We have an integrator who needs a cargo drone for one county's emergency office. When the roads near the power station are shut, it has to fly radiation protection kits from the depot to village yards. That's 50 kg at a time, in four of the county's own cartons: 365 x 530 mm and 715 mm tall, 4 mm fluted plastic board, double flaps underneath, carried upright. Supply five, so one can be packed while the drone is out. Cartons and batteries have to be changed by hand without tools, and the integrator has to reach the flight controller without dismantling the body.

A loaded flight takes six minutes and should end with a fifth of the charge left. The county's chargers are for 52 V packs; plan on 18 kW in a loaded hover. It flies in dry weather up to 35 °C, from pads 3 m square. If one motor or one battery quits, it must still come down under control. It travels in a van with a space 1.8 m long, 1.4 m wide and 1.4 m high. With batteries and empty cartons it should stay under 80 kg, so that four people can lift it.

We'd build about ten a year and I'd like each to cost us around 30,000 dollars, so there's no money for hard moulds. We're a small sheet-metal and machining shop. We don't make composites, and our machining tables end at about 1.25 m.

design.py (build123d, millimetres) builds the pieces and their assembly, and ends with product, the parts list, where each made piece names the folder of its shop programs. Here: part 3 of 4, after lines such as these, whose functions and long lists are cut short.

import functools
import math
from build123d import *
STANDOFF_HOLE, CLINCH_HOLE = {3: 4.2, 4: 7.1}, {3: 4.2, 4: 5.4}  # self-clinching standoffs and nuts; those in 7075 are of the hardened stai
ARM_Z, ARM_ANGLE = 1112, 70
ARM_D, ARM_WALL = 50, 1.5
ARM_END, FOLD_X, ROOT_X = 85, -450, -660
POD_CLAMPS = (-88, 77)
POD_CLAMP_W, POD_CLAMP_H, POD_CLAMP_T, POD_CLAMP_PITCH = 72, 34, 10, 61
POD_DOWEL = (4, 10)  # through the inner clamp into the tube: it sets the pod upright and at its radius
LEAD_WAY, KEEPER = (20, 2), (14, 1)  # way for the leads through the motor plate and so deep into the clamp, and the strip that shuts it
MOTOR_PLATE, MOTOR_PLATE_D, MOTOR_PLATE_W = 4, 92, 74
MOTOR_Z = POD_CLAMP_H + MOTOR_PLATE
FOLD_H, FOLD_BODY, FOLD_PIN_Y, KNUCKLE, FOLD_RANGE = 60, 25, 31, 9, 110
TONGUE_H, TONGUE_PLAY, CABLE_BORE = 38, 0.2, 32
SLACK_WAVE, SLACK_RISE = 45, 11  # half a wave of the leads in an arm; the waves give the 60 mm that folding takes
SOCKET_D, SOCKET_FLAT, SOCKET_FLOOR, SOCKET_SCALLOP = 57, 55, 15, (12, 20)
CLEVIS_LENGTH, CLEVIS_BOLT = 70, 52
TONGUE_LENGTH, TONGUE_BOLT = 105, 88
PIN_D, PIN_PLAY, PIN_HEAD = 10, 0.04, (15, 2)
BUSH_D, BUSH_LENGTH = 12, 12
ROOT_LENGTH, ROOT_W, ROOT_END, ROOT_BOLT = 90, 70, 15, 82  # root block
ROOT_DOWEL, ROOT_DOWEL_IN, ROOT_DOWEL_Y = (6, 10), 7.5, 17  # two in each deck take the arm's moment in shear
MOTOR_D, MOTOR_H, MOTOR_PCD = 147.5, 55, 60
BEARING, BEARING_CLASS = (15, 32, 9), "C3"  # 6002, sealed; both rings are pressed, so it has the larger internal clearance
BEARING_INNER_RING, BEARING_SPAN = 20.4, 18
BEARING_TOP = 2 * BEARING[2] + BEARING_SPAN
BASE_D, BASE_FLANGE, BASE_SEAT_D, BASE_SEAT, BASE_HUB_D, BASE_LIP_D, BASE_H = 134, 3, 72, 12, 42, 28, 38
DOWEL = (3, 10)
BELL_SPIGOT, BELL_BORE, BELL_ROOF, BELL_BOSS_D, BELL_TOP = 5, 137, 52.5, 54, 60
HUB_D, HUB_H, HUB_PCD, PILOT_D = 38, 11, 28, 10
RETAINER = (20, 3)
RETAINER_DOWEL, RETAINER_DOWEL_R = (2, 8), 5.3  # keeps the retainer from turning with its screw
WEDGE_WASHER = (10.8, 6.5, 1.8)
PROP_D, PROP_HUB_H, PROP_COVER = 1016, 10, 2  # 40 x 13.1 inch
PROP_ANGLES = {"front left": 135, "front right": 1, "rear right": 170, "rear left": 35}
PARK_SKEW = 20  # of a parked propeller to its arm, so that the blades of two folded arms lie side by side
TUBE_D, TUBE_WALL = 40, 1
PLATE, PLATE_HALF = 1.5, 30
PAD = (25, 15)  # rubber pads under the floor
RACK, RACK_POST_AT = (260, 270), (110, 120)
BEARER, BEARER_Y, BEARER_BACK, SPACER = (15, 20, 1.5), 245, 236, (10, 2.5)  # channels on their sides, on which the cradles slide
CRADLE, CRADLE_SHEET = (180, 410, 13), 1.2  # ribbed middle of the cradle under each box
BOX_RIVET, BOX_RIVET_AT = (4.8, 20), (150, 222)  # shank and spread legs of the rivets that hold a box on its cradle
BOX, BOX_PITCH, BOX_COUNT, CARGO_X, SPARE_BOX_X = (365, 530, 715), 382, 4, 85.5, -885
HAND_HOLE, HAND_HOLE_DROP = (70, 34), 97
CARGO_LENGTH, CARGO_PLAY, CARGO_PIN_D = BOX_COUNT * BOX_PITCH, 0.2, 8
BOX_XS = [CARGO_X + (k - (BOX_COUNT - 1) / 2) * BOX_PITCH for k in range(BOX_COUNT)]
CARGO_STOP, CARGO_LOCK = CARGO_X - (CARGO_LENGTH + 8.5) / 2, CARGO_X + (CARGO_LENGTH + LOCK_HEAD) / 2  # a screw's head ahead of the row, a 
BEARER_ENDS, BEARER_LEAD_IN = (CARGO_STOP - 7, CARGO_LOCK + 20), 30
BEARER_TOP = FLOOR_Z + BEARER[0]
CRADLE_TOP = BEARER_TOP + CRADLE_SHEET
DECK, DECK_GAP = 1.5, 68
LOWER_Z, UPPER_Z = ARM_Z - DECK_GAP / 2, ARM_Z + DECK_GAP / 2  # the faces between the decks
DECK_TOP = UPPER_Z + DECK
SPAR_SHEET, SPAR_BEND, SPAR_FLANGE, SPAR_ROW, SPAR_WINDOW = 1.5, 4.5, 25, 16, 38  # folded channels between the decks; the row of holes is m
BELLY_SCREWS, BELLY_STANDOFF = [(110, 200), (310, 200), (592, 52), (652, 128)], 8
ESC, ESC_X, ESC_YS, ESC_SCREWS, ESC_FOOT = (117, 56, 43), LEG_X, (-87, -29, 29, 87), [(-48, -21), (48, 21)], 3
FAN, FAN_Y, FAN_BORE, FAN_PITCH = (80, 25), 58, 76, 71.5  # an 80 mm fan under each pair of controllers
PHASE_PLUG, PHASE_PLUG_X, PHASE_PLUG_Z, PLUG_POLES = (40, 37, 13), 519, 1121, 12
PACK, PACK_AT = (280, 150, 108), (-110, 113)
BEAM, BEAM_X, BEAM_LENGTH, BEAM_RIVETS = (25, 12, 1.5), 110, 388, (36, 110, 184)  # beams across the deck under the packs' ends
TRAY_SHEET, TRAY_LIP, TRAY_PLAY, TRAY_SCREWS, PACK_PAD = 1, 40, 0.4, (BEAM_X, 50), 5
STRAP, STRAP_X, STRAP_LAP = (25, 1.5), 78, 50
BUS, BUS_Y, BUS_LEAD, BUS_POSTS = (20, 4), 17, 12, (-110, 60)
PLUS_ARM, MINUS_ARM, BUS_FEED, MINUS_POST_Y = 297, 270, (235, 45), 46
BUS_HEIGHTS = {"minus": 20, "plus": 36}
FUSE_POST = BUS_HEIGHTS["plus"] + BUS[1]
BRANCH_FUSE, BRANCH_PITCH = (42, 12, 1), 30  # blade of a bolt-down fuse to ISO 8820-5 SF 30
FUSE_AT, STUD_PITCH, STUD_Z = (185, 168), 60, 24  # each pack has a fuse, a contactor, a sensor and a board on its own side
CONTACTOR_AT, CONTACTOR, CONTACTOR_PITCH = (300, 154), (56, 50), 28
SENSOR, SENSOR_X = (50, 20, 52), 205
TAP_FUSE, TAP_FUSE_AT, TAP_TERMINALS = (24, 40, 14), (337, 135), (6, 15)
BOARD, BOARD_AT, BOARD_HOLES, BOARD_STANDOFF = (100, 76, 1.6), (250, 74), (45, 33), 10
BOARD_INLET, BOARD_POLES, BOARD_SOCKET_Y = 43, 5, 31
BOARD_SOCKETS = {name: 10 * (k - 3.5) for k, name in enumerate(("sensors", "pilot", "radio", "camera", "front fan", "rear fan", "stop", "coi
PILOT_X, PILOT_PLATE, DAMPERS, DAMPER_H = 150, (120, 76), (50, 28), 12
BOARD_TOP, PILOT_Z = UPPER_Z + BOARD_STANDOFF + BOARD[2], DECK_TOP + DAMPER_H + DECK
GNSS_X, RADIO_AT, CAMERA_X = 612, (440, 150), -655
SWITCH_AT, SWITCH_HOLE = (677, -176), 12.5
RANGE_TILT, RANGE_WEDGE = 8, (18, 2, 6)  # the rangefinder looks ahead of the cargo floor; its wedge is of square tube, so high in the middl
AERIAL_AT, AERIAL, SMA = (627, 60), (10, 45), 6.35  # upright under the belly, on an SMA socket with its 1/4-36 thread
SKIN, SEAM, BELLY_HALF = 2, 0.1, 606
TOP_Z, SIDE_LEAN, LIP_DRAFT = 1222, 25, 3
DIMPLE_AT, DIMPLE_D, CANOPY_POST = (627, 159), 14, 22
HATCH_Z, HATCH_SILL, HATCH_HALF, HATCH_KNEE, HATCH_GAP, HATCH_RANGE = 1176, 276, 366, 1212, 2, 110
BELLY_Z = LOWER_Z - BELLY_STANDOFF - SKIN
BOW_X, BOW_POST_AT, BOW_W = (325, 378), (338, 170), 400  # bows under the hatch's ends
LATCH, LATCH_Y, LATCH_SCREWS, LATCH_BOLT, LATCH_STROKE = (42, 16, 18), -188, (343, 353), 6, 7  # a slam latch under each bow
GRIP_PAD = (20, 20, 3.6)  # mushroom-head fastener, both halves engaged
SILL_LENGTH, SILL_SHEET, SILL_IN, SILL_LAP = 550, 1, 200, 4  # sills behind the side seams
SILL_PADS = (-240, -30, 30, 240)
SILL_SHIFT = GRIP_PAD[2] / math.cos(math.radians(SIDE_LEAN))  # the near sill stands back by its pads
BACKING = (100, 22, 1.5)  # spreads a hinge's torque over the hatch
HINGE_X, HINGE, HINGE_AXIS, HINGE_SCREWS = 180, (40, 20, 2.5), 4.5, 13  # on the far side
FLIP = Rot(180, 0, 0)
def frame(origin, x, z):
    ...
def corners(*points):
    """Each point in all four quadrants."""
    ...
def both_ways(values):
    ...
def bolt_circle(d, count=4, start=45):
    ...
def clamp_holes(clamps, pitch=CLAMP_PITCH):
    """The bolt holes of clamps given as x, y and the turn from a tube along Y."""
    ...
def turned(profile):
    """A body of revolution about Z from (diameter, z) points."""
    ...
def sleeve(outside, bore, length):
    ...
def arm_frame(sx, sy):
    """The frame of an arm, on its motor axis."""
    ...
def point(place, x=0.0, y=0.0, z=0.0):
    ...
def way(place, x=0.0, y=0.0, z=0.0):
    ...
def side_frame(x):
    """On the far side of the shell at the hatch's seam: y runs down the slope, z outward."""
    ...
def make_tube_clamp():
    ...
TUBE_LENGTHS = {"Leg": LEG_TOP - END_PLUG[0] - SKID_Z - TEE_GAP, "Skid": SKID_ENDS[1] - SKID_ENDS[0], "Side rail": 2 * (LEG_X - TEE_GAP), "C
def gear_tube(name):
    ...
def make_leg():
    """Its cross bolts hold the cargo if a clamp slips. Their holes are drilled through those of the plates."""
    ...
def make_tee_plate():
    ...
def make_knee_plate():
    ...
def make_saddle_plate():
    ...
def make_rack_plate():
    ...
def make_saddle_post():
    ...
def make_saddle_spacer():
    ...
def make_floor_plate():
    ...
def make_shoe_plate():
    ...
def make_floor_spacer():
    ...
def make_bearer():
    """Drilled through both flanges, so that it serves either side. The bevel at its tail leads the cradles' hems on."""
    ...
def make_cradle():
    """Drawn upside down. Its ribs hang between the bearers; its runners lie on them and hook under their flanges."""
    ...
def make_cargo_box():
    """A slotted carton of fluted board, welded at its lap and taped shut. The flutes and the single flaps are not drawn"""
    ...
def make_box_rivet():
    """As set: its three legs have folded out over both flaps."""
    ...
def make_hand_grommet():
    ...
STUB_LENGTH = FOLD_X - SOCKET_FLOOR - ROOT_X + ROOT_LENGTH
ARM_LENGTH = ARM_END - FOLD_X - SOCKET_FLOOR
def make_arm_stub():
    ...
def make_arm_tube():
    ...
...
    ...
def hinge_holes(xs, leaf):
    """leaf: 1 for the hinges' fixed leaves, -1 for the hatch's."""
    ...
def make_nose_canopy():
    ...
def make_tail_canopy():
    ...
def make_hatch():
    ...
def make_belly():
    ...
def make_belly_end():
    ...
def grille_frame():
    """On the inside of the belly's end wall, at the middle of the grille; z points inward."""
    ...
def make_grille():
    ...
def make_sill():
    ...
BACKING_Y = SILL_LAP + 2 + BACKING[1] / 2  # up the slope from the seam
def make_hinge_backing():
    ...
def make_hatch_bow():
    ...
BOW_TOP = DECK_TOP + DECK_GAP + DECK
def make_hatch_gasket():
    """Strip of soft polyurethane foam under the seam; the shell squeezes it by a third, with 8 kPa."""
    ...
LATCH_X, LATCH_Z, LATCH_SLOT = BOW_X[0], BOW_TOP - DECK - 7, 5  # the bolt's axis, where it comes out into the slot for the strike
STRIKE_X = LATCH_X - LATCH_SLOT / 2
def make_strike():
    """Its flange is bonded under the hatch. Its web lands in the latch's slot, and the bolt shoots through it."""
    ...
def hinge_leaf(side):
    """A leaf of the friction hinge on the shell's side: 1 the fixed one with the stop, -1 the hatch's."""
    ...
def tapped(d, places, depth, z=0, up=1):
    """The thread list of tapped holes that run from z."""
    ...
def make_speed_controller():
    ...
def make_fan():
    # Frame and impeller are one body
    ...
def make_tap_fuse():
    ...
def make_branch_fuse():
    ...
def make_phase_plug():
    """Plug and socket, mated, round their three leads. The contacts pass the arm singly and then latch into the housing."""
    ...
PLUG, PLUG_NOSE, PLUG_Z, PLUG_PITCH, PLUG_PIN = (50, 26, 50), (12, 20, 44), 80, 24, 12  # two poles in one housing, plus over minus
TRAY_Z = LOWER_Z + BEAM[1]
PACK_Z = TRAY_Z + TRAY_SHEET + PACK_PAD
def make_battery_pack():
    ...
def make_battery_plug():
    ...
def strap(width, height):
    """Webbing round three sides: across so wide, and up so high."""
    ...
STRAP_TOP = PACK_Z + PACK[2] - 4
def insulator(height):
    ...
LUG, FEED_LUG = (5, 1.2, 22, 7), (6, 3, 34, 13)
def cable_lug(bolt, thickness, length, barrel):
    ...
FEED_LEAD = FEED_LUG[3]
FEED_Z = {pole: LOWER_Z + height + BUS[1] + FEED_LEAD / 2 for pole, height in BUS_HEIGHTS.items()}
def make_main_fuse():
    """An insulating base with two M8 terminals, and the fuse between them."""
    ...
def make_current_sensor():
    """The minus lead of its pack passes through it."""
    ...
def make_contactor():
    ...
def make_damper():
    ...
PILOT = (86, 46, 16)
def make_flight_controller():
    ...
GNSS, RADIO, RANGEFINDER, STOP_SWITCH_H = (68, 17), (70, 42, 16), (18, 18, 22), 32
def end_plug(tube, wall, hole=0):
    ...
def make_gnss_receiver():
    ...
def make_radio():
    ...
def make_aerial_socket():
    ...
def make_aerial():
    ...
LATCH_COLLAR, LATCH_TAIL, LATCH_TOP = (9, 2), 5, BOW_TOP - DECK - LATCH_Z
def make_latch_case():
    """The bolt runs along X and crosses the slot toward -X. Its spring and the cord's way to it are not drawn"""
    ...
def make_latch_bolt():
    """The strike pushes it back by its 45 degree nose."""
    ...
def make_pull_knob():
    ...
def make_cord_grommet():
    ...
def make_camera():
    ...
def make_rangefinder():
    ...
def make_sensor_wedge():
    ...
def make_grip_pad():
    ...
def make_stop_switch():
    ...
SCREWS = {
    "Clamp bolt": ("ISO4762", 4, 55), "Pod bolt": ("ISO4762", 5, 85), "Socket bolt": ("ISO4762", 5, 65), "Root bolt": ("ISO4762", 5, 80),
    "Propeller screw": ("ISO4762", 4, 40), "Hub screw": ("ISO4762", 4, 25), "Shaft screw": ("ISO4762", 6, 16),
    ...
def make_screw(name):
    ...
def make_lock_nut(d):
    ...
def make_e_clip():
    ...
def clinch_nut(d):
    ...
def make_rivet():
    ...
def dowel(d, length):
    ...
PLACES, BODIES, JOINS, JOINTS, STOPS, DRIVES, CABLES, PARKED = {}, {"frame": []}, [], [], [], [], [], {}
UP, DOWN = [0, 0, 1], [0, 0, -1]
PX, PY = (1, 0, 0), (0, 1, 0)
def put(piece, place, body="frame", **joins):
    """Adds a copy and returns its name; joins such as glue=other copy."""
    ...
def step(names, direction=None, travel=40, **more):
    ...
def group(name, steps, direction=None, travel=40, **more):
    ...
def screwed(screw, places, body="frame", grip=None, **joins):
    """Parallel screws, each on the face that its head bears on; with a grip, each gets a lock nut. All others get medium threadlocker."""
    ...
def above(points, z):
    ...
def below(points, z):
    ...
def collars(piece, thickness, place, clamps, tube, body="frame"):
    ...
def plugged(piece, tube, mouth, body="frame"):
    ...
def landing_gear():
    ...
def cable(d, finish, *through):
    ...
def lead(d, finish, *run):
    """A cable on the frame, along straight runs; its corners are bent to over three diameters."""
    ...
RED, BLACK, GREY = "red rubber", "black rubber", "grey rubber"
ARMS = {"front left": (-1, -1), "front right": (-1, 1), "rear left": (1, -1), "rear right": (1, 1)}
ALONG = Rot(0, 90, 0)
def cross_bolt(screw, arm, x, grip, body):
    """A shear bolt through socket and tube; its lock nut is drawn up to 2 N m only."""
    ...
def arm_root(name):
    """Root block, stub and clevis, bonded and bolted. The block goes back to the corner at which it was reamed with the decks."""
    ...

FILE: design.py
def motor(name, level, seat):
    """A motor on its plate; seat is its mounting face. Returns the steps, and those of its propeller."""
    fixed, rotor = f"{name} arm", f"{name} {level} rotor"
    up, down, (sx, sy) = way(seat, z=1), way(seat, z=-1), ARMS[name]
    spin = Pos(*point(seat)) * Rot(0, 0, PROP_ANGLES[name]) * (Rot() if level == "upper" else FLIP)
    base = put("Motor base", seat, fixed)
    shaft = put("Motor shaft", spin, rotor)
    bearings = [[put("Bearing outer ring", seat * Pos(0, 0, z), fixed, press=base), put("Bearing inner ring", spin * Pos(0, 0, z), rotor, press=shaft)] for z in (BEARING_TOP - BEARING[2], 0)]
    stator = put("Stator", seat, fixed, glue=base)
    bell = put("Motor bell", spin, rotor, press=shaft)
    ring = put("Magnet ring", spin, rotor, glue=bell)
    steps = [step(base), step(bearings[0], down), step(put("Outer spacer", seat * Pos(0, 0, BEARING[2]), fixed), down), step(put("Inner spacer", spin * Pos(0, 0, BEARING[2]), rotor), down), step(bearings[1], down)]
    steps += [step(put("Dowel", seat * Pos(*DOWEL_AT, BASE_SEAT - DOWEL[1] / 2), fixed, press=base), up, 10), step(stator, up)]
    steps += group(rotor, [step(shaft), step(bell, up), step(ring, down, 10), step(put("Propeller hub", spin * Pos(0, 0, BELL_TOP), rotor), up)], up, 50)
    foot = spin * Pos(0, 0, -RETAINER[1])  # its screw clamps the inner rings only, and carries no torque
    steps.append(step(put("Retainer dowel", foot * Pos(RETAINER_DOWEL_R, 0, 0.2), rotor, press=shaft), down, 10))
    steps += [step(put("Retainer", foot, rotor), down, 10), step(put("Wedge washer", foot * FLIP, rotor), down, 10)]
    steps += screwed("Shaft screw", [foot * FLIP * Pos(0, 0, WEDGE_WASHER[2])], rotor, glue=shaft)
    steps += [step(put("Motor plate", seat * Pos(0, 0, -MOTOR_PLATE), fixed), down, 15), *screwed("Screw M5x12", [seat * p for p in below(bolt_circle(MOTOR_PCD), -MOTOR_PLATE)], fixed)]
    hub_top = spin * Pos(0, 0, BELL_TOP + HUB_H)
    if level == "upper":
        last = [step(put("Propeller CW" if sx == sy else "Propeller CCW", hub_top, rotor), up, 25), step(put("Propeller cover", hub_top * Pos(0, 0, PROP_HUB_H), rotor), up, 15)]
        last += screwed("Propeller screw", [hub_top * p for p in above(bolt_circle(HUB_PCD), PROP_HUB_H + PROP_COVER)], rotor, glue=shaft)
    else:  # the lower propeller is off; when fitted, it takes a cover and screws like the upper one's
        last = screwed("Hub screw", [hub_top * p for p in above(bolt_circle(HUB_PCD), 0)], rotor, glue=shaft)
    sense = (-1 if sx == sy else 1) * (1 if level == "upper" else -1)
    JOINTS.append({"name": rotor, "type": "hinge", "on": fixed, "moves": rotor, "at": point(seat, z=BEARING_TOP / 2), "axis": [0, 0, sense]})
    DRIVES.append({"joint": rotor, "by": [stator, ring], "rated": 12, "peak": 19, "speed": 3900 * 6, "brake": False})
    return group(f"{name} {level} motor", steps + last, up, 20)


def slack(body, start, end):
    """A lead's points along a tube from start to end, in waves: each is its body, x and rise."""
    count = int((end - start) / SLACK_WAVE - 1.3)
    first = (start + end - count * SLACK_WAVE) / 2
    return [(body, start, 0), *[(body, first + k * SLACK_WAVE, SLACK_RISE * (-1) ** k) for k in range(count + 1)], (body, end, 0)]


def phase_leads(name):
    """Three leads to each motor: from its controller through plug, root, fold and tube, in a loop out of the tube's end, and under the keeper."""
    (sx, sy), moving = ARMS[name], f"{name} arm"
    arm, loop = arm_frame(sx, sy), 3.05 * PHASE_LEAD
    out, along, turn = way(arm, 1), [sx, 0, 0], PHASE_PLUG_X + PHASE_PLUG[0] / 2
    run = [("frame", ROOT_X - ROOT_LENGTH - 4, 0), *slack("frame", ROOT_X - ROOT_BOLT, FOLD_X - CLEVIS_BOLT), *slack(moving, FOLD_X + TONGUE_BOLT, POD_CLAMPS[0])]
    for level, esc_y in ((1, ESC_YS[3]), (-1, ESC_YS[2])):
        for k in (-1, 0, 1):
            y, z, pole, high = sx * sy * k * LEAD_PITCH, level * LEAD_LAYER, esc_y + k * PLUG_POLES, level * (MOTOR_Z + LEAD_Z)
            hull = [("frame", [sx * x, sy * pole, PHASE_PLUG_Z], along) for x in (ESC_X + ESC[0] / 2, turn)]
            if level < 0:  # the inner controller's leads turn outboard and dip under the others
                radius = loop + (1 - k) * LEAD_PITCH
                hull.append(("frame", [sx * (turn + radius), sy * (pole + radius), PHASE_PLUG_Z], [0, sy, 0]))
            cable(PHASE_LEAD, BLACK, *hull, *[(body, point(arm, x, y, z + rise), out) for body, x, rise in run],
                  (moving, point(arm, ARM_END + 2, y, high - 2 * level * loop), out), (moving, point(arm, ARM_END + 2 + loop, y, high - level * loop), [0, 0, level]),
                  *[(moving, point(arm, x, y, high), way(arm, -1)) for x in (ARM_END + 2, LEAD_BLOCK_X)])


def outer_arm(name):
    """The folding arm with its pod, pinned to the clevis. The hinge lies toward the middle of the body."""
    (sx, sy), body, lock = ARMS[name], f"{name} arm", f"{name} lock"
    arm, clevis = arm_frame(sx, sy), f"Fold clevis-{list(ARMS).index(name) + 1}"
    fold, side = arm * Pos(FOLD_X, 0), sx * sy
    hinge, latch = fold * Pos(0, side * FOLD_PIN_Y), fold * Pos(0, -side * FOLD_PIN_Y)
    tongue = put("Fold tongue", fold * Rot(90 - 90 * side, 0, 0), body)
    tube = put("Arm tube", fold * Pos(SOCKET_FLOOR, 0) * ALONG, body, glue=tongue)
    steps = [step(tongue), step(put("Fold bush", hinge * Pos(0, 0, TONGUE_H / 2 - BUSH_LENGTH), body, press=tongue), UP, 25)]
    steps += [step(put("Fold bush", hinge * Pos(0, 0, -TONGUE_H / 2), body, press=tongue), DOWN, 25), step(tube, way(arm, 1), TONGUE_LENGTH)]
    steps += cross_bolt("Socket bolt", arm, FOLD_X + TONGUE_BOLT, SOCKET_FLAT, body)
    clamps = collars("Pod clamp", POD_CLAMP_T, arm, POD_ON_ARM, tube, body)
    steps.append(step(clamps, way(arm, 1), ARM_END - POD_CLAMPS[0] + POD_CLAMP_T))
    steps.append(step(put("Pod dowel", arm * Pos(POD_CLAMPS[0], 0, ARM_D / 2 - ARM_WALL), body, press=clamps[0]), UP, 15))
    steps.append(plugged("Tube grommet", tube, arm * Pos(ARM_END, 0) * ALONG, body))
    steps += motor(name, "lower", arm * FLIP * Pos(0, 0, MOTOR_Z)) + motor(name, "upper", arm * Pos(0, 0, MOTOR_Z))
    for face in (arm, arm * FLIP):
        steps.append(step(put("Lead keeper", face * Pos(POD_CLAMPS[1], 0, MOTOR_Z), body), way(face, 1), 20))
    for clamp, half in zip(POD_ON_ARM, (MOTOR_Z, MOTOR_Z + KEEPER[1])):
        steps += screwed("Pod bolt", [arm * p for p in above(clamp_holes([clamp], POD_CLAMP_PITCH), half)], body, 2 * half)
    pin = put("Lock pin", latch * Pos(0, 0, FOLD_H / 2), lock)
    steps = group(body, steps, way(arm, 1), 25) + [step(put("Hinge pin", hinge * Pos(0, 0, FOLD_H / 2)), UP, PIN_LENGTH + 2)]
    steps += [step(put("E-clip", hinge * Pos(0, 0, FOLD_H / 2 + PIN_GROOVE_Z - 1.05)), way(arm, -1), 12), step(pin, UP, FOLD_H + 10)]
    PARKED[f"{name} upper rotor"] = round((math.degrees(math.atan2(*way(arm, 1)[1::-1])) + sy * PARK_SKEW - PROP_ANGLES[name]) * -side % 180)
    # Folded, the holes in both ears line up, and the same pin goes in there
    JOINTS.append({"name": lock, "type": "slide", "on": "frame", "moves": lock, "at": point(latch), "axis": UP, "range": [0, FOLD_H + 10], "comes_out": True})
    JOINTS.append({"name": f"{name} fold", "type": "hinge", "on": "frame", "moves": body, "at": point(hinge), "axis": [0, 0, side], "range": [0, FOLD_RANGE],
                   "after": {lock: FOLD_H + 10, f"{name} upper rotor": PARKED[f"{name} upper rotor"]}})
    STOPS.extend([{"joint": lock, "at": 0, "between": [pin, clevis]}, *({"joint": f"{name} fold", "at": a, "between": [tongue, clevis]} for a in (0, FOLD_RANGE))])
    phase_leads(name)
    return steps


def fitted_bar(pole):
    """The plus or minus bar on its insulators, with its lugs and its leads to the controllers. Each plus lead has a fuse."""
    plus, posts, low = pole == "plus", BUS_SUPPORTS[pole], LOWER_Z + BUS_HEIGHTS[pole]
    top, blade = low + BUS[1], BRANCH_FUSE[2] if plus else LUG[1]
    ends = [Pos(x, y, top) * Rot(0, 0, 0 if x > 0 else 180) for x, y in BUS_TERMINALS[pole]]
    feeds = [Pos(x, y, top) * Rot(0, 0, math.copysign(90, y) if plus else 180) for x, y in BUS_FEEDS[pole]]
    lugs = [p * Pos(BRANCH_PITCH, 0, blade) for p in ends] if plus else ends
    steps = [step([put("Tall insulator" if plus else "Short insulator", p) for p in above(posts, LOWER_Z)] + [put("Fuse insulator", p) for p in above(BRANCH_POSTS * plus, LOWER_Z)], UP, 10)]
    steps += screwed("Screw M5x10", below(posts + BRANCH_POSTS * plus, LOWER_Z - DECK))
    bar = [step(put("Bus bar" if plus else "Return bar", Pos(0, 0, low)))]
    bar.append(step([put("Branch fuse", p * Pos(BRANCH_PITCH / 2, 0)) if plus else put("Cable lug", p) for p in ends] + [put("Feed lug", p) for p in feeds], UP, 10))
    bar += screwed("Screw M5x16", [p * Pos(0, 0, blade) for p in ends], grip=BUS[1] + blade) + screwed("Screw M6x16", [p * Pos(0, 0, FEED_LUG[1]) for p in feeds], grip=BUS[1] + FEED_LUG[1])
    steps += group(f"{pole} bar", bar, UP, 10) + screwed("Screw M5x12", above(posts, top))
    if plus:
        steps += [step([put("Cable lug", p) for p in lugs], UP, 10), *screwed("Screw M5x10", [p * Pos(0, 0, LUG[1]) for p in lugs])]
    for lug in lugs:
        x, y, z = point(lug, LUG[2], 0, LUG[3] / 2)
        rise = [] if plus else [(math.copysign(PLUS_ARM + 20, x), y, z), (math.copysign(PLUS_ARM + 50, x), y, PHASE_PLUG_Z)]
        lead(6, RED if plus else BLACK, (x, y, z), *rise, (math.copysign(ESC_X - ESC[0] / 2, x), y, z if plus else PHASE_PLUG_Z))
    return steps

def power_cables(s):
    """One pack's way to the bars, plus through fuse and contactor and minus through the sensor, and its board's three leads."""
    # The ring lugs on the studs and the shrink sleeves on the bars are not drawn
    run = lambda d, finish, *points: lead(d, finish, *[(x, s * y, z) for x, y, z in points])
    x, y, upper, lower = PACK_AT[0] + PACK[0] / 2 + PLUG[0], PACK_AT[1], *(PACK_Z + PLUG_Z + k * PLUG_PITCH / 2 for k in (1, -1))
    inlet, outlet, stud = FUSE_AT[0] - STUD_PITCH / 2, FUSE_AT[0] + STUD_PITCH / 2, LOWER_Z + STUD_Z + 12
    (cx, cy), top = CONTACTOR_AT, LOWER_Z + CONTACTOR[1] + 18
    first, second, collar = cy + CONTACTOR_PITCH / 2, cy - CONTACTOR_PITCH / 2, top - 10
    run(FEED_LEAD, RED, (x, y, upper), (x + 20, y, upper), (inlet, FUSE_AT[1], upper), (inlet, FUSE_AT[1], stud))
    run(FEED_LEAD, RED, (outlet, FUSE_AT[1], stud), (outlet, FUSE_AT[1], upper), (cx, first, upper), (cx, first, top))
    run(FEED_LEAD, RED, (cx - 8, second, collar), (BUS_FEED[0], second, collar), (BUS_FEED[0], BUS_FEED[1] + FEED_LUG[2], FEED_Z["plus"]))
    run(FEED_LEAD, BLACK, (x, y, lower), (x + 22, y, lower), (x + 85, y, FEED_Z["minus"]), (MINUS_ARM - FEED_LUG[2], y, FEED_Z["minus"]))
    (tx, ty), (u, v), tap = TAP_FUSE_AT, TAP_TERMINALS, DECK_TOP + TAP_FUSE[2]
    supply, ground, charge = (point(BOARDS[s], BOARD_INLET, k * BOARD_POLES) for k in (-1, 0, 1))
    run(3, RED, (cx + 8, first, collar), (cx + 19, first, collar), (cx + 19, first, tap + 22), (tx + u, ty + v, tap + 22), (tx + u, ty + v, tap))
    run(3, RED, (cx, second, top), (cx, second, tap + 14), (tx - u, ty + v, tap + 14), (tx - u, ty + v, tap))
    for start, (bx, by, _), level in ((tx + u, supply, tap + 34), (tx - u, charge, tap + 28)):
        run(3, RED, (start, ty - v, tap), (start, ty - v, level), (bx, abs(by), level), (bx, abs(by), BOARD_TOP))
    run(3, BLACK, (MINUS_ARM + 8, y + 7, FEED_Z["minus"] - FEED_LEAD / 2), (MINUS_ARM + 8, y + 7, collar), (PLUS_ARM, y - 12, collar), (PLUS_ARM, y - 12, tap + 20),
        (ground[0], abs(ground[1]), tap + 20), (ground[0], abs(ground[1]), BOARD_TOP))


def avionics_cables():
    """Each is a cable of two to six cores. They run along the middle of the upper deck."""
    low, mid, high, pilot_z = DECK_TOP + 3, DECK_TOP + RADIO[2] / 2, BOARD_TOP + 26, PILOT_Z + PILOT[2] / 2
    radio_x, camera_x, camera_z = RADIO_AT[0] - RADIO[0] / 2, CAMERA_X + 18, UPPER_Z - 15
    beside, (sx, sy), shaft, fan_z = BOW_X[0], SWITCH_AT, PLUS_ARM + BRANCH_PITCH + 7, LOWER_Z + FAN[1] - 6

    def from_board(s, socket, level, *run):
        x, y, z = point(BOARDS[s], BOARD_SOCKETS[socket], BOARD_SOCKET_Y)
        lead(3, BLACK, (x, y, z), (x, y, level), *run)

    def from_pilot(e, y, *run):
        x = PILOT_X + e * PILOT[0] / 2
        lead(2.5, GREY, (x, y, pilot_z), (x + e * 20, y, pilot_z), (x + e * 56, y, low), (e * beside, y, low), *run)

    def forward(y, level):
        wide = y + math.copysign(18, y)
        return [(PILOT_X + 45, wide, level), (PILOT_X + 10, wide, low + 2), (PILOT_X - 70, wide, low + 2), (40, y, low), (PACK_AT[0] - PACK[0] / 2, y, low)]

    outboard = [(radio_x, sy + 52, low + 3), (sx, sy + 40, low + 3), (sx, sy, ARM_Z + 8)]
    for s in (-1, 1):
        for socket, y, level in (("pilot", 6, high + 12), ("sensors", 14, high + 16)):
            from_board(s, socket, level, (PILOT_X + 34, s * y, level), (PILOT_X + 34, s * y, PILOT_Z + PILOT[2]))
        down = lambda e, level: [(e * shaft, s * FAN_Y, level), (e * shaft, s * FAN_Y, fan_z), (e * (ESC_X - FAN[0] / 2), s * FAN_Y, fan_z)]
        from_board(s, "front fan", high + 4, *forward(s * 28, high + 4), *down(-1, mid))
        from_board(s, "rear fan", high + 4, *down(1, high + 4))
        coil = (CONTACTOR_AT[0] + 18, s * CONTACTOR_AT[1])
        from_board(s, "coil", high + 18, (*coil, high + 18), (*coil, LOWER_Z + CONTACTOR[1]))
        from_board(s, "stop", high + 8, (beside + 30, s * 2 - 96, high + 8), *[(x, y + 2 * s, z) for x, y, z in outboard], (sx, sy + 2 * s, BELLY_Z + STOP_SWITCH_H))
        sensor = (SENSOR_X - 5, s * (PACK_AT[1] - 12))
        lead(2.5, GREY, (PILOT_X + 30, s * PILOT[1] / 2, pilot_z), (PILOT_X + 30, s * 60, pilot_z), (*sensor, pilot_z), (*sensor, LOWER_Z + SENSOR[2]))
        lead(3, BLACK, *[(s * x, s * y, z) for x, y, z in ((radio_x + RADIO[0] + 12, RADIO_AT[1], mid), (radio_x + RADIO[0] + 30, RADIO_AT[1], mid), (*AERIAL_AT, mid), (*AERIAL_AT, BELLY_Z + SKIN + 10))])
    nose = lambda s: [(camera_x + 28, s * 66, mid), (camera_x + 28, s * 66, camera_z), (camera_x + 28, s * 10, camera_z), (camera_x, s * 10, camera_z)]
    from_board(1, "camera", high, *forward(24, high), (-beside, 24, mid), (-RADIO_AT[0] - 100, 66, mid), *nose(1))
    from_board(-1, "radio", high, *forward(-24, high), (25 - radio_x, 10 - RADIO_AT[1], mid), (-radio_x, 10 - RADIO_AT[1], mid))
    from_board(1, "radio", high, (beside + 30, RADIO_AT[1] - 55, high), (radio_x - 20, RADIO_AT[1] - 10, mid), (radio_x, RADIO_AT[1] - 10, mid))
    x, y, z = point(RANGEFINDER_SEAT, z=RANGEFINDER[2])
    from_pilot(-1, 6, *[(-u, -v, w) for u, v, w in outboard[:-1]], (x, y, ARM_Z + 8), (x, y, z))
    for e in (-1, 1):
        pad = e * (ESC_X - ESC[0] / 2 + 25)
        for lane, y in zip((-18, -12, 12, 18), ESC_YS):
            from_pilot(e, lane, (e * (beside + 28), y, mid + 5), (pad, y, mid + 5), (pad, y, ESC_Z))
        from_pilot(e, 0, (e * (GNSS_X - GNSS[0] / 2), 0, low))
        from_pilot(e, e * 6, (e * (beside + 40), e * 100, mid), (e * (radio_x - 30), e * (RADIO_AT[1] + 10), mid), (e * radio_x, e * (RADIO_AT[1] + 10), mid))
    tail = -RADIO_AT[0] - RADIO[0] / 2
    lead(2.5, GREY, (tail, 14 - RADIO_AT[1], mid), (tail - 18, 14 - RADIO_AT[1], mid), *nose(-1))


RANGEFINDER_SEAT = Rot(0, 0, 180) * Pos(*SWITCH_AT, BELLY_Z + SKIN + RANGE_WEDGE[2]) * Rot(0, -RANGE_TILT, 0)
STRAPS = []


def hull():
    """The lower deck with all that is screwed to it, in its belly."""
    under = LOWER_Z - DECK
    deck = put("Lower deck", Pos(0, 0, under))
    steps = [step(deck), step([put("Belly standoff", p, press=deck) for p in below(corners(*BELLY_SCREWS), LOWER_Z)], UP, 12)]
    steps.append(step([put("Clinch nut M4", p, press=deck) for p in below(FAN_HOLES, under)], DOWN, 5))
    steps.append(step([put("Cord grommet", p, snap=deck) for p in above(CORDS, LOWER_Z)], UP, 5))
    for piece, place, holes in SPARS:
        bar = put(piece, place)
        nuts = [put("Clinch nut M4", place * Pos(-SPAR_ROW, y, DECK_GAP - SPAR_SHEET) * FLIP, press=bar) for y in both_ways(holes)]
        steps += group(f"{bar} with nuts", [step(bar), step(nuts, DOWN, 5)], UP, 10)
    for place in above(BEAMS, LOWER_Z):  # a beam's standoffs end level with its flanges
        bar = put("Battery beam", place * Rot(0, 0, 90))
        standoffs = [put("Channel standoff", place * Pos(0, y), press=bar) for y in BEAM_DRILLING[STANDOFF_HOLE[4]]]
        steps += group(f"{bar} with standoffs", [step(bar), step(standoffs, DOWN, 15)], UP, 10)
    steps.append(step([put("Rivet", p) for p in above(SPAR_HOLES + BEAM_HOLES, LOWER_Z + SPAR_SHEET)], UP, 10))
    posts = BETWEEN_DECKS + ESC_HOLES
    steps += [step([put("Deck post", p) for p in above(posts, LOWER_Z)], UP, 10), *screwed("Screw M4x10", below(posts, under))]
    steps += [s for name in ARMS for s in arm_root(name)] + screwed("Screw M5x10", below(ROOT_HOLES, under))
    steps += [step([put("Saddle post", p) for p in above(corners(RACK_POST_AT), under - DECK_GAP)], DOWN, 10), *screwed("Screw M6x14", above(corners(RACK_POST_AT), LOWER_Z))]
    steps += [step([put("Fan", p) for p in above(FANS, LOWER_Z)], UP, 10), *screwed("Screw M4x30", above(FAN_HOLES, LOWER_Z + FAN[1]))]
    steps.append(step([put("Fan duct", p, glue=deck) for p in below([(x, 0) for x in both_ways([ESC_X])], under)], DOWN, 10))
    steps += [step([put("Speed controller", p) for p in ESC_PLACES], UP, 45), *screwed("Screw M4x10", above(ESC_HOLES, ESC_Z))]
    steps += [step([put(piece, place) for piece, place in POWER_UNITS], UP, 10), *screwed("Screw M5x10", below(POWER_HOLES, under))]
    steps += fitted_bar("minus") + fitted_bar("plus")
    trays = [put("Battery tray", p) for p in above(PACKS, TRAY_Z)]
    steps += [step(trays, UP, 10), *screwed("Screw M4x8", above(TRAY_HOLES, TRAY_Z + TRAY_SHEET))]
    steps.append(step([put("Battery pad", p, glue=tray) for p, tray in zip(above(PACKS, TRAY_Z + TRAY_SHEET), trays)], UP, 10))
    STRAPS.extend(put("Battery strap", Pos(x + s * STRAP_X, y, STRAP_TOP)) for x, y in PACKS for s in (-1, 1))
    steps += [step(STRAPS, in_place="threaded"), step(put("Belly", Pos()), DOWN, 90)]
    for e in (-1, 1):
        turn = Rot(0, 0, 90 - 90 * e)
        belly, grille, aerial = put("Belly end", turn), turn * grille_frame(), turn * Pos(*AERIAL_AT, BELLY_Z)
        fitted = [step(belly), step(put("Grille", grille, glue=belly), way(grille, z=1), 10), step(put("Aerial socket", aerial * Pos(0, 0, SKIN)), UP, 10), step(put("Aerial", aerial), DOWN, 10)]
        if e > 0:
            fitted.append(step(put("Stop switch", Pos(*SWITCH_AT, BELLY_Z), snap=belly), DOWN))
        else:
            wedge = put("Sensor wedge", turn * Pos(*SWITCH_AT, BELLY_Z + SKIN) * turn, glue=belly)
            fitted += [step(wedge, UP, 10), step(put("Rangefinder", RANGEFINDER_SEAT, glue=wedge), way(RANGEFINDER_SEAT, z=1), 10)]
        steps += group(("nose belly", "tail belly")[e > 0], fitted, DOWN, 90)
    steps += screwed("Screw M4x8", below(corners(*BELLY_SCREWS), BELLY_Z))
    steps += [step(put("Rack plate", Pos(0, 0, under - DECK_GAP - PLATE)), DOWN, 10), *screwed("Screw M6x14", below(corners(RACK_POST_AT), under - DECK_GAP - PLATE))]
    steps = group("hull", steps, UP, 20)
    for spar_place in CROSS_SPARS:  # the hangers' screws go in from the spar's open side
        screws = [put("Screw M6x14", spar_place * Pos(-SPAR_ROW, y, SPAR_SHEET)) for y in CROSS_SPAR_HANGERS]
        steps.append(step(screws, path=[[0, 0, 16], [SPAR_FLANGE * v for v in way(spar_place, -1)], [0, 0, DECK_GAP]]))
    return steps


def upper_deck():
    """The upper deck and the avionics on it."""
    deck = put("Upper deck", Pos(0, 0, UPPER_Z))
    fitted = [step(deck), step([put("Board standoff", p, press=deck) for p in above(BOARD_POSTS, UPPER_Z)], DOWN, 12)]
    fitted.append(step([put("Cord grommet", p, snap=deck) for p in above(CORDS, DECK_TOP)], UP, 5))
    for piece, at in (("Deck post", BOW_POST_AT), ("Canopy post", DIMPLE_AT)):
        fitted += [step([put(piece, p) for p in above(corners(at), DECK_TOP)], UP, 10), *screwed("Screw M4x10", below(corners(at), UPPER_Z))]
    fitted += [step(put("Camera", Pos(CAMERA_X, 0, UPPER_Z)), DOWN, 10), *screwed("Screw M3x8", above(CAMERA_HOLES, DECK_TOP))]
    on_sills = [(x, y) for x in SILL_XS for y in both_ways([SILL_ROW])]
    steps = group("upper deck", fitted, UP, 60) + screwed("Screw M5x10", above(ROOT_HOLES, DECK_TOP)) + screwed("Screw M4x10", above(BETWEEN_DECKS, DECK_TOP))
    steps += screwed("Screw M4x8", above([at for at in SPAR_HOLES if at not in on_sills], DECK_TOP))
    far, near = put("Sill", Pos(0, 0, DECK_TOP)), put("Sill", Pos(0, SILL_SHIFT, DECK_TOP) * Rot(0, 0, 180))
    nuts = [put("Clinch nut M3", p * Pos(0, 0, -SKIN - SILL_SHEET) * FLIP, press=far) for p in hinge_holes((-HINGE_X, HINGE_X), 1)]
    steps += group("far sill", [step(far), step(nuts, way(side_frame(0), z=-1), 5)], UP, 10)
    steps += [step(near, UP, 10), *screwed("Screw M4x8", above(on_sills, DECK_TOP + SILL_SHEET))]
    pads = [Rot(0, 0, 180) * side_frame(x) * Pos(0, HINGE_SCREWS, -SKIN - GRIP_PAD[2]) for x in SILL_PADS]  # they hold the canopy's near edge
    steps.append(step([put("Grip pad", p, glue=near) for p in pads], way(pads[0], z=1), 10))
    steps += [step([put("Power board", place * Pos(0, 0, -BOARD[2])) for place in BOARDS.values()], UP, 10), *screwed("Screw M3x8", above(BOARD_POSTS, BOARD_TOP))]
    dampers = [put("Damper", p, snap=deck) for p in above(DAMPER_AT, DECK_TOP)]
    plate = put("Pilot plate", Pos(PILOT_X, 0, DECK_TOP + DAMPER_H), snap=dampers)
    # The avionics are bonded with foam tape, which is not drawn
    steps += [step(dampers, UP, 10), step(plate, UP, 10), step(put("Flight controller", Pos(PILOT_X, 0, PILOT_Z), glue=plate), UP, 10)]
    steps.append(step([put(piece, Pos(0, 0, DECK_TOP) * Rot(0, 0, a) * Pos(*at), glue=deck) for piece, at in (("GNSS receiver", (GNSS_X, 0)), ("Radio", RADIO_AT)) for a in (0, 180)], UP, 10))
    steps.append(step([put("Tap fuse", Pos(TAP_FUSE_AT[0], y, DECK_TOP), glue=deck) for y in both_ways(TAP_FUSE_AT[1:])], UP, 10))
    for s in BOARDS:
        power_cables(s)
    avionics_cables()
    return steps


def arms():
    """The arms' leads are drawn through into the hull, and plugged in through the upper deck's windows."""
    steps = [s for name in ARMS for s in outer_arm(name)]
    for e in (-1, 1):
        plugs = [put("Phase plug", Pos(e * PHASE_PLUG_X, y, PHASE_PLUG_Z)) for y in ESC_YS]
        steps.append(step(plugs, path=[[e * (PHASE_PLUG[0] / 2 + 7), 0, 0], [0, 0, 60]]))
    return steps


LATCHES = ("front latch", "rear latch")


def shell():
    """Bows with their latches, canopy and hatch."""
    steps, strikes, pushed = [], [], {}
    hatch = put("Hatch", Pos(), "hatch")
    for e, latch in zip((-1, 1), LATCHES):
        turn, (x, y) = Rot(0, 0, 90 - 90 * e), CORDS[e > 0]
        bow = put("Hatch bow", turn * Pos(BOW_POST_AT[0], 0, BOW_TOP - DECK))
        gasket = put("Hatch gasket", turn * Pos(HATCH_HALF, 0, BOW_TOP), glue=bow)
        seat = Pos(e * LATCH_X, LATCH_Y, LATCH_Z) * turn
        unit = [put("Latch case", seat), put("Latch bolt", seat, latch)]
        JOINTS.append({"name": latch, "type": "slide", "on": "frame", "moves": latch, "at": point(seat), "axis": [e, 0, 0], "range": [0, LATCH_STROKE]})
        STOPS.extend({"joint": latch, "at": at, "between": unit} for at in (0, LATCH_STROKE))
        pushed[unit[1]] = [e * LATCH_STROKE, 0, 0]
        strikes.append(put("Strike", frame((e * STRIKE_X, LATCH_Y, TOP_Z - SKIN), PY, DOWN), "hatch", glue=hatch))
        fitted = [step(bow), step(unit, DOWN, 10), *screwed("Screw M3x8", above([(e * u, LATCH_Y) for u in LATCH_SCREWS], BOW_TOP)), step(gasket, UP, 10)]
        steps += group(("nose bow", "tail bow")[e > 0], fitted, UP, 20)
        steps += screwed("Screw M4x10", above([(e * BOW_POST_AT[0], s * BOW_POST_AT[1]) for s in (-1, 1)], BOW_TOP))
        lead(2, BLACK, (x, y, BOW_TOP - DECK - LATCH[2]), (x, y, BELLY_Z))
        steps += [step(put("Pull knob", Pos(x, y, BELLY_Z)), DOWN, 10), step(put(("Nose canopy", "Tail canopy")[e > 0], turn), UP, 110)]
    steps += screwed("Screw M4x10", above(corners(DIMPLE_AT), DECK_TOP + CANOPY_POST + SKIN)) + batteries()
    leaves = [[put("Hinge fixed leaf", side_frame(x)), put("Hinge moving leaf", side_frame(x), "hatch")] for x in (-HINGE_X, HINGE_X)]
    heads = lambda leaf: [p * Pos(0, 0, HINGE[2]) for p in hinge_holes((-HINGE_X, HINGE_X), leaf)]
    lid = [step(hatch), step(strikes, DOWN, 10), *[step(pair, way(side_frame(0), z=1), 10) for pair in leaves]]
    lid.append(step([put("Hinge backing", side_frame(x) * Pos(0, -BACKING_Y, -SKIN - BACKING[2]), "hatch") for x in (-HINGE_X, HINGE_X)], way(side_frame(0), z=-1), 10))
    lid += screwed("Screw M3x12", heads(-1), "hatch", HINGE[2] + SKIN + BACKING[2])
    # Shut, two latches hold the hatch, and the foam lifts it off each bolt that is pulled; open, it leans past centre on the hinges' stops; between, their friction holds it
    JOINTS.append({"name": "hatch", "type": "hinge", "on": "frame", "moves": "hatch", "at": point(side_frame(0), z=HINGE_AXIS), "axis": [-1, 0, 0], "range": [0, HATCH_RANGE],
                   "holds_by": leaves[0], "after": dict.fromkeys(LATCHES, LATCH_STROKE)})
    STOPS.extend([{"joint": "hatch", "at": 0, "between": [strikes[0], "Latch case-1"]}, {"joint": "hatch", "at": HATCH_RANGE, "between": leaves[0]}])
    return steps + group("hatch", lid, UP, 70, aside=pushed) + screwed("Screw M3x8", heads(1))


def batteries():
    packs = [put("Battery pack", p) for p in above(PACKS, PACK_Z)]
    laps = [put("Strap lap", place * Pos(0, 0, PACK_Z + PACK[2] - STRAP_TOP - STRAP_LAP) * FLIP, tie=STRAPS[k]) for k, place in enumerate(PLACES["Battery strap"])]
    plugs = [put("Battery plug", Pos(x + PACK[0] / 2, y, PACK_Z + PLUG_Z), press=pack) for (x, y), pack in zip(PACKS, packs)]
    return [step(packs, UP, 150), step(laps, UP, STRAP_LAP + 15), step(plugs, list(PX), PLUG_NOSE[0] + 2)]


CARGO_PINS, PIN_PULL = ("near cargo pin", "far cargo pin"), BEARER[0] + 10


def cargo():
    """Each box is riveted to its cradle. Four slide in from the tail and are pinned; the fifth stands on the ground."""
    steps, ahead, travel = [], "Stop screw-1", math.ceil(BEARER_ENDS[1] - CARGO_STOP)
    for k, place in enumerate([Pos(x, 0, CRADLE_TOP) for x in BOX_XS] + [Pos(SPARE_BOX_X, 0, CRADLE[2])]):
        name, aboard = f"box {k + 1}", k < BOX_COUNT
        body = name if aboard else "frame"
        box = put("Cargo box", place, body)
        fitted = [step(box), *[step(put("Hand grommet", place * frame((0, s * BOX[1] / 2, BOX[2] - HAND_HOLE_DROP), PX, (0, s, 0)), body, snap=box), [0, s, 0], 12) for s in (-1, 1)]]
        cradle = put("Cradle", place * FLIP, body)
        rivets = [put("Box rivet", place * p, body, stake=[cradle, box]) for p in above(corners(BOX_RIVET_AT), -CRADLE_SHEET)]
        fitted += [step(cradle, DOWN, 10), step(rivets, DOWN, 25)]
        if aboard:
            behind = {f"box {n + 1}": travel for n in range(k + 1, BOX_COUNT)}
            JOINTS.append({"name": name, "type": "slide", "on": "frame", "moves": name, "at": point(place), "axis": list(PX), "range": [0, travel], "comes_out": True,
                           "after": {**dict.fromkeys(CARGO_PINS, PIN_PULL), **behind}})
            STOPS.append({"joint": name, "at": 0, "between": [cradle, ahead]})
            ahead = cradle
        steps += group(name, fitted, path=[[travel if aboard else -100, 0, 0]])
    for k, (name, y) in enumerate(zip(CARGO_PINS, both_ways([BEARER_Y])), 1):
        seat = Pos(CARGO_LOCK, y, BEARER_TOP)
        pin = put("Cargo pin", seat, name)
        steps.append(step(pin, UP, PIN_PULL))
        JOINTS.append({"name": name, "type": "slide", "on": "frame", "moves": name, "at": point(seat), "axis": UP, "range": [0, PIN_PULL], "comes_out": True})
        STOPS.append({"joint": name, "at": 0, "between": [pin, f"Bearer-{k}"]})
    return steps


def copies(piece, shape):
    return [place * shape for place in PLACES[piece]]


if __name__ == "__main__":
    order = landing_gear() + hull() + upper_deck() + arms() + shell() + cargo()
    assembly = Compound(children=[
        *copies("Lower deck", make_lower_deck()),  # Lower deck
        *copies("Upper deck", make_upper_deck()),  # Upper deck
        *copies("Side spar", make_side_spar()),  # Side spar
        *copies("Cross spar", make_cross_spar()),  # Cross spar
        *copies("Deck post", make_deck_post()),  # Deck post
        *copies("Canopy post", make_canopy_post()),  # Canopy post
        *copies("Root block", make_root_block()),  # Root block
        *copies("Arm stub", make_arm_stub()),  # Arm stub
        *copies("Fold clevis", make_fold_clevis()),  # Fold clevis
        *copies("Fold tongue", make_fold_tongue()),  # Fold tongue
        *copies("Hinge pin", make_hinge_pin()),  # Hinge pin
        *copies("Arm tube", make_arm_tube()),  # Arm tube
        *copies("Pod clamp", make_pod_clamp()),  # Pod clamp
        *copies("Motor plate", make_motor_plate()),  # Motor plate
        *copies("Lead keeper", make_lead_keeper()),  # Lead keeper
        *copies("Motor base", make_motor_base()),  # Motor base
        *copies("Motor bell", make_motor_bell()),  # Motor bell
        *copies("Motor shaft", make_motor_shaft()),  # Motor shaft
        *copies("Inner spacer", make_inner_spacer()),  # Inner spacer
        *copies("Outer spacer", make_outer_spacer()),  # Outer spacer
        *copies("Retainer", make_retainer()),  # Retainer
        *copies("Wedge washer", sleeve(*WEDGE_WASHER)),  # Wedge washer
        *copies("Propeller hub", make_propeller_hub()),  # Propeller hub
        *copies("Propeller cover", make_propeller_cover()),  # Propeller cover
        *copies("Leg", make_leg()),  # Leg
        *copies("Skid", gear_tube("Skid")),  # Skid
        *copies("Side rail", gear_tube("Side rail")),  # Side rail
        *copies("Cross tube", gear_tube("Cross tube")),  # Cross tube
        *copies("Tube clamp", make_tube_clamp()),  # Tube clamp
        *copies("Tee plate", make_tee_plate()),  # Tee plate
        *copies("Knee plate", make_knee_plate()),  # Knee plate
        *copies("Saddle plate", make_saddle_plate()),  # Saddle plate
        *copies("Saddle post", make_saddle_post()),  # Saddle post
        *copies("Saddle spacer", make_saddle_spacer()),  # Saddle spacer
        *copies("Rack plate", make_rack_plate()),  # Rack plate
        *copies("Floor plate", make_floor_plate()),  # Floor plate
        *copies("Shoe plate", make_shoe_plate()),  # Shoe plate
        *copies("Floor spacer", make_floor_spacer()),  # Floor spacer
        *copies("Bearer", make_bearer()),  # Bearer
        *copies("Cradle", make_cradle()),  # Cradle
        *copies("Cargo box", make_cargo_box()),  # Cargo box
        *copies("Box rivet", make_box_rivet()),  # Box rivet
        *copies("Cargo pin", ring_pin(CARGO_PIN_D, BEARER[0])),  # Cargo pin
        *copies("Nose canopy", make_nose_canopy()),  # Nose canopy
        *copies("Tail canopy", make_tail_canopy()),  # Tail canopy
        *copies("Hatch", make_hatch()),  # Hatch
        *copies("Belly", make_belly()),  # Belly
        *copies("Belly end", make_belly_end()),  # Belly end
        *copies("Grille", make_grille()),  # Grille
        *copies("Sill", make_sill()),  # Sill
        *copies("Hatch bow", make_hatch_bow()),  # Hatch bow
        *copies("Hatch gasket", make_hatch_gasket()),  # Hatch gasket
        *copies("Strike", make_strike()),  # Strike
        *copies("Hinge backing", make_hinge_backing()),  # Hinge backing
        *copies("Fan duct", make_fan_duct()),  # Fan duct
        *copies("Battery tray", make_battery_tray()),  # Battery tray
        *copies("Battery beam", make_battery_beam()),  # Battery beam
        *copies("Battery pad", make_battery_pad()),  # Battery pad
        *copies("Bus bar", make_bus_bar()),  # Bus bar
        *copies("Return bar", make_return_bar()),  # Return bar
        *copies("Power board", make_power_board()),  # Power board
        *copies("Pilot plate", make_pilot_plate()),  # Pilot plate
        *copies("Sensor wedge", make_sensor_wedge()),  # Sensor wedge
        *copies("Stator", make_stator()),  # Stator
        *copies("Magnet ring", make_magnet_ring()),  # Magnet ring
        *copies("Propeller CW", make_propeller_cw()),  # Propeller CW
        *copies("Propeller CCW", make_propeller_ccw()),  # Propeller CCW
        *copies("Lock pin", ring_pin(PIN_D, FOLD_H)),  # Lock pin
        *copies("Fold bush", make_fold_bush()),  # Fold bush
        *copies("Speed controller", make_speed_controller()),  # Speed controller
        *copies("Battery pack", make_battery_pack()),  # Battery pack
        *copies("Battery plug", make_battery_plug()),  # Battery plug
        *copies("Battery strap", strap(PACK[1], STRAP_TOP - LOWER_Z + DECK)),  # Battery strap
        *copies("Strap lap", strap(PACK[1] + 2 * STRAP[1], STRAP_LAP)),  # Strap lap
        *copies("Cable lug", cable_lug(*LUG)),  # Cable lug
        *copies("Feed lug", cable_lug(*FEED_LUG)),  # Feed lug
        *copies("Contactor", make_contactor()),  # Contactor
        *copies("Branch fuse", make_branch_fuse()),  # Branch fuse
        *copies("Tap fuse", make_tap_fuse()),  # Tap fuse
        *copies("Phase plug", make_phase_plug()),  # Phase plug
        *copies("Fan", make_fan()),  # Fan
        *copies("Grip pad", make_grip_pad()),  # Grip pad
        *copies("Flight controller", make_flight_controller()),  # Flight controller
        *copies("Damper", make_damper()),  # Damper
        *copies("GNSS receiver", make_gnss_receiver()),  # GNSS receiver
        *copies("Radio", make_radio()),  # Radio
        *copies("Aerial", make_aerial()),  # Aerial
        *copies("Aerial socket", make_aerial_socket()),  # Aerial socket
        *copies("Camera", make_camera()),  # Camera
        *copies("Rangefinder", make_rangefinder()),  # Rangefinder
        *copies("Stop switch", make_stop_switch()),  # Stop switch
        *copies("Hand grommet", make_hand_grommet()),  # Hand grommet
        *copies("Tube plug", end_plug(TUBE_D, TUBE_WALL)),  # Tube plug
        *copies("Tube grommet", end_plug(ARM_D, ARM_WALL, CABLE_BORE)),  # Tube grommet
        *copies("Main fuse", make_main_fuse()),  # Main fuse
        *copies("Current sensor", make_current_sensor()),  # Current sensor
        *copies("Short insulator", insulator(BUS_HEIGHTS["minus"])),  # Short insulator
        *copies("Tall insulator", insulator(BUS_HEIGHTS["plus"])),  # Tall insulator
        *copies("Fuse insulator", insulator(FUSE_POST)),  # Fuse insulator
        *copies("Hinge fixed leaf", hinge_leaf(1)),  # Hinge fixed leaf
        *copies("Hinge moving leaf", hinge_leaf(-1)),  # Hinge moving leaf
        *copies("Bearing outer ring", sleeve(BEARING[1], BEARING_INNER_RING + 0.6, BEARING[2])),  # Bearing outer ring
        *copies("Bearing inner ring", sleeve(BEARING_INNER_RING, BEARING[0], BEARING[2])),  # Bearing inner ring
        *copies("Dowel", dowel(*DOWEL)),  # Dowel
        *copies("Root dowel", dowel(*ROOT_DOWEL)),  # Root dowel
        *copies("Pod dowel", dowel(*POD_DOWEL)),  # Pod dowel
        *copies("Retainer dowel", dowel(*RETAINER_DOWEL)),  # Retainer dowel
        *copies("Latch case", make_latch_case()),  # Latch case
        *copies("Latch bolt", make_latch_bolt()),  # Latch bolt
        *copies("Pull knob", make_pull_knob()),  # Pull knob

        *copies("Cord grommet", make_cord_grommet()),  # Cord grommet
        *copies("E-clip", make_e_clip()),  # E-clip
        *copies("Foot pad", turned([(0, 0), (0, -PAD[1]), (0.84 * PAD[0], -PAD[1]), (PAD[0], 0)])),  # Foot pad
        *copies("Belly standoff", sleeve(STANDOFF_HOLE[4], 4, BELLY_STANDOFF)),  # Belly standoff
        *copies("Board standoff", sleeve(STANDOFF_HOLE[3], 3, BOARD_STANDOFF)),  # Board standoff
        *copies("Channel standoff", sleeve(STANDOFF_HOLE[4], 4, BEAM[1])),  # Channel standoff
        *copies("Rivet", make_rivet()),  # Rivet
        *copies("Clamp bolt", make_screw("Clamp bolt")),  # Clamp bolt
        *copies("Pod bolt", make_screw("Pod bolt")),  # Pod bolt
        *copies("Socket bolt", make_screw("Socket bolt")),  # Socket bolt
        *copies("Root bolt", make_screw("Root bolt")),  # Root bolt
        *copies("Propeller screw", make_screw("Propeller screw")),  # Propeller screw
        *copies("Hub screw", make_screw("Hub screw")),  # Hub screw
        *copies("Shaft screw", make_screw("Shaft screw")),  # Shaft screw
        *copies("Saddle bolt", make_screw("Saddle bolt")),  # Saddle bolt
        *copies("Stop screw", make_screw("Stop screw")),  # Stop screw
        *copies("Screw M6x16", make_screw("Screw M6x16")),  # Screw M6x16
        *copies("Screw M6x14", make_screw("Screw M6x14")),  # Screw M6x14
        *copies("Screw M5x16", make_screw("Screw M5x16")),  # Screw M5x16
        *copies("Screw M5x12", make_screw("Screw M5x12")),  # Screw M5x12
        *copies("Screw M5x10", make_screw("Screw M5x10")),  # Screw M5x10
        *copies("Screw M4x30", make_screw("Screw M4x30")),  # Screw M4x30
        *copies("Screw M4x10", make_screw("Screw M4x10")),  # Screw M4x10
        *copies("Screw M4x8", make_screw("Screw M4x8")),  # Screw M4x8
        *copies("Screw M3x12", make_screw("Screw M3x12")),  # Screw M3x12
        *copies("Screw M3x8", make_screw("Screw M3x8")),  # Screw M3x8
        *copies("Lock nut M3", make_lock_nut(3)),  # Lock nut M3
        *copies("Lock nut M4", make_lock_nut(4)),  # Lock nut M4
        *copies("Lock nut M5", make_lock_nut(5)),  # Lock nut M5
        *copies("Lock nut M6", make_lock_nut(6)),  # Lock nut M6
        *copies("Clinch nut M3", clinch_nut(3)),  # Clinch nut M3
        *copies("Clinch nut M4", clinch_nut(4)),  # Clinch nut M4
    ])

AL, AL7075, AL5052 = "aluminium 6061-T6", "aluminium 7075-T6", "aluminium 5052-H32"
CARBON, ANODISED, WHITE = "#1c1d1e plastic", "black anodised", "#ecebe2 plastic"


def made(material, finish, *names, **more):
    return {name: {"folder": name.lower().replace(" ", "_"), "material": material, "finish": finish, **more} for name in names}


def bought(what, finish, material, grams, **more):
    return {"bought": what, "finish": finish, "material": material, "grams": grams, **more}


def carbon_tube(d, wall, length):
    return bought(f"roll-wrapped carbon tube {d} x {wall}, cut to {length:g}", CARBON, "carbon fibre", round(1.55e-3 * math.pi * (d - wall) * wall * length))


def both_ends(d, length, depth):
    return tapped(d, [(0, 0)], depth) + tapped(d, [(0, 0)], depth, length, -1)


FRAMELESS = "frameless outrunner motor 147.5 mm, 36 slots, 42 poles, 80 rpm/V, 52 V 8 kW"
SMA_THREAD = {"d": SMA, "pitch": round(25.4 / 36, 3)}
SLAM_LATCH = "spring-loaded slam latch 42 x 16, bolt 6, with release cord"
FRICTION_HINGE = "friction torque hinge 40 x 40, 1.7 N m, with stop"
PIECES = {
    **made(AL, ANODISED, "Side spar", "Cross spar", "Saddle spacer", "Sensor wedge", "Strike"),
    **made(AL7075, ANODISED, "Lower deck", "Upper deck", "Tee plate", "Knee plate", "Saddle plate", "Rack plate", "Floor plate", "Shoe plate",
           "Motor plate", "Hatch bow", "Pilot plate"),
    **made(AL, ANODISED, "Tube clamp", "Pod clamp", "Floor spacer", "Bearer", "Battery beam", "Propeller cover", "Motor bell", "Motor base", "Saddle post", "Deck post", "Canopy post"),
    **made(AL7075, ANODISED, "Root block", "Fold clevis", "Fold tongue"),
    **made(AL7075, "aluminium", "Propeller hub", "Outer spacer", "Inner spacer"),
    **made(AL5052, ANODISED, "Cradle", "Lead keeper", "Sill", "Battery tray", "Hinge backing"),
    **made("stainless steel 303", "stainless steel", "Motor shaft", "Retainer"),
    **made("alloy steel 42CrMo4", "nickel", "Hinge pin"),  # as sold, at 30 HRC
    **made(AL, "tin", "Bus bar", "Return bar"),
    **made("ASA", WHITE, "Nose canopy", "Tail canopy", "Hatch", "Belly", "Belly end"),
    **made("acrylic", "black plastic", "Grille"),
    **made("foam", "black rubber", "Hatch gasket", "Battery pad", "Fan duct"),
    **made("FR4", "green plastic", "Power board"),
    **{name: carbon_tube(TUBE_D, TUBE_WALL, length) for name, length in TUBE_LENGTHS.items()},
    "Arm stub": carbon_tube(ARM_D, ARM_WALL, STUB_LENGTH),
    "Arm tube": carbon_tube(ARM_D, ARM_WALL, ARM_LENGTH),
    "Cargo box": bought("carton of 4 mm fluted polypropylene board, 650 g/m2, 365 x 530 x 715", "#e0b400 plastic", "PP", 1270),
    "Box rivet": bought("load-spreading blind rivet 4.8, three legs, grip 6 to 12", "aluminium", AL5052, 2, set=True),
    "Stator": bought(FRAMELESS, "copper", "copper", 850),
    "Magnet ring": bought(FRAMELESS, "blackened steel", "mild steel S235", 340),
    "Propeller CW": bought("carbon propeller 40 x 13.1 inch, clockwise", CARBON, "carbon fibre", 240),
    "Propeller CCW": bought("carbon propeller 40 x 13.1 inch, anticlockwise", CARBON, "carbon fibre", 240),
    "Lock pin": bought("ball-lock pin 10 x 60 with pull ring and lanyard", "blackened steel", "stainless steel 420", 53),
    "Cargo pin": bought("ball-lock pin 8 x 15 with pull ring and lanyard", "blackened steel", "stainless steel 420", 20),
    "Fold bush": bought("bronze plain bush 10 x 12 x 12", "bronze", "phosphor bronze", 4),
    "Wedge washer": bought("wedge-locking washer pair M6, 10.8 x 1.8", "zinc steel", "alloy steel 42CrMo4", 1),
    "Speed controller": bought("brushless speed controller 14S 60 V 120 A, 180 A peak, potted", ANODISED, AL, 280),
    "Phase plug": bought("keyed three-pole connector with 8 mm bullets, 120 A, 200 A peak, plug and socket", "black plastic", "PA6", 45),
    "Fan": bought("high-pressure axial fan 80 x 25, 48 V (28 to 60 V) 6 W", "black plastic", "PBT-GF30", 100),
    "Tap fuse": bought("two-way fuse block with two fuses 5 A 80 V", "black plastic", "PA6", 16),
    "Branch fuse": bought("bolt-down fuse SF 30, 125 A 70 V", "dark red plastic", "PBT-GF30", 6),
    "Grip pad": bought("self-adhesive polyamide mushroom-head fastener 20 x 20, both halves", "black plastic", "PA6", 1),  # its adhesive is one for polypropylene too
    "Battery pack": bought("lithium battery pack 14S 52 V 30 Ah 25 C with carrying handle, protection board and thermistor", "dark grey plastic", "PC", 8600),
    "Battery plug": bought("keyed two-pole anti-spark battery plug with 12 mm pins, 420 A, 700 A for 30 s", "orange plastic", "PA6", 110),
    "Battery strap": bought("loop-faced webbing strap 25 mm", "black fabric", "fabric", 12, flexible=True),
    "Strap lap": bought("hook-faced webbing strap 25 mm", "black fabric", "fabric", 7, flexible=True),
    "Cable lug": bought("crimp cable lug 10 mm2 M5", "tin", "copper", 6),
    "Feed lug": bought("crimp cable lug 50 mm2 M6", "tin", "copper", 28),
    "Main fuse": bought("bolt-down fuse 500 A 80 V in its holder", "dark red plastic", "PBT-GF30", 120, threads=tapped(5, POWER_SCREWS, 10)),
    "Current sensor": bought("Hall current sensor 800 A, hole 20, 5 V 0.1 W", "dark blue plastic", "PBT-GF30", 80, threads=tapped(5, POWER_SCREWS, 10)),
    "Contactor": bought("DC contactor 500 A 100 V, 900 A for 60 s, coil 32 to 95 V 2 W with economiser", "black plastic", "PBT-GF30", 380, threads=tapped(5, POWER_SCREWS, 10)),
    "Short insulator": bought("standoff insulator M5 x 20", "dark red plastic", "bakelite", 9, threads=both_ends(5, BUS_HEIGHTS["minus"], 9.5)),
    "Tall insulator": bought("standoff insulator M5 x 36", "dark red plastic", "bakelite", 14, threads=both_ends(5, BUS_HEIGHTS["plus"], 10)),
    "Fuse insulator": bought("standoff insulator M5 x 40", "dark red plastic", "bakelite", 15, threads=both_ends(5, FUSE_POST, 10)),
    "Flight controller": bought("flight controller with three IMUs and barometer, 5 V 3 W", "orange plastic", "ABS", 75),
    "Damper": bought("rubber ball damper 14 x 12", "black rubber", "silicone", 2),
    "GNSS receiver": bought("GNSS receiver with compass, 5 V 1 W", "black plastic", "ABS", 50),
    "Radio": bought("radio modem 2.4 GHz, 12 V 4 W", "dark grey plastic", "ABS", 60),
    "Aerial": bought("stub aerial 2.4 GHz, SMA", "black rubber", "TPE", 5, threads=[{"male": False, **SMA_THREAD, "from": [0, 0, 0], "to": [0, 0, -7]}]),
    "Aerial socket": bought("SMA bulkhead socket with its coaxial cable", "gold", "brass C360", 4, threads=[{"male": True, **SMA_THREAD, "from": [0, 0, 0], "to": [0, 0, -SKIN - 6]}]),
    "Camera": bought("pilot camera 12 V 2 W", "black plastic", "ABS", 45, threads=tapped(3, [(0, y) for _, y in CAMERA_HOLES], 8, 0, -1)),
    "Rangefinder": bought("lidar rangefinder 5 V 0.7 W", "black plastic", "ABS", 10),
    "Stop switch": bought("latching two-pole stop switch 12 mm, snap-in, 60 V DC 3 A", "#c0281e plastic", "PA6", 14),
    "Hand grommet": bought("snap-in hand-hole grommet 70 x 34", "black plastic", "PP", 6),
    "Tube plug": bought("ribbed end plug for tube 40 x 1", "black plastic", "LDPE", 4),
    "Tube grommet": bought("rubber cable grommet for tube 50 x 1.5, hole 32", "black rubber", "rubber EPDM", 5),
    "Hinge fixed leaf": bought(FRICTION_HINGE, "black plastic", "zinc", 22),
    "Hinge moving leaf": bought(FRICTION_HINGE, "black plastic", "zinc", 16),
    "Bearing outer ring": {"bought": "BEARING 6002", "clearance": BEARING_CLASS},
    "Bearing inner ring": {"bought": "BEARING 6002", "clearance": BEARING_CLASS},
    "Latch case": bought(SLAM_LATCH, "black plastic", "PA6-GF30", 14, threads=tapped(3, [(x - LATCH_X, 0) for x in LATCH_SCREWS], 8, LATCH_TOP, -1)),
    "Latch bolt": bought(SLAM_LATCH, "stainless steel", "stainless steel 303", 4),
    "Cord grommet": bought("rubber cable grommet for hole 8, bore 4", "black rubber", "rubber EPDM", 0.2),
    "Pull knob": bought("cord pull knob 16", "black plastic", "PA6", 2),
    **{name: {"bought": f"ISO2338 {d}x{length}"} for name, (d, length) in (("Dowel", DOWEL), ("Root dowel", ROOT_DOWEL), ("Pod dowel", POD_DOWEL), ("Retainer dowel", RETAINER_DOWEL))},
    "E-clip": {"bought": "DIN6799 8"},
    **{f"Clinch nut M{d}": {"bought": f"CLINCH M{d}"} for d in CLINCH_HOLE},
    "Rivet": {"bought": f"RIVET 4x{DECK + SPAR_SHEET:g}"},
    "Channel standoff": {"bought": f"STANDOFF M4x{BEAM[1]}"},
    "Foot pad": {"bought": f"FOOT {PAD[0]}x{PAD[1]}"},
    "Belly standoff": {"bought": f"STANDOFF M4x{BELLY_STANDOFF}"},
    "Board standoff": {"bought": f"STANDOFF M3x{BOARD_STANDOFF}"},
    **{name: {"bought": f"{standard} M{d}x{length}", "finish": "zinc steel"} for name, (standard, d, length) in SCREWS.items()},
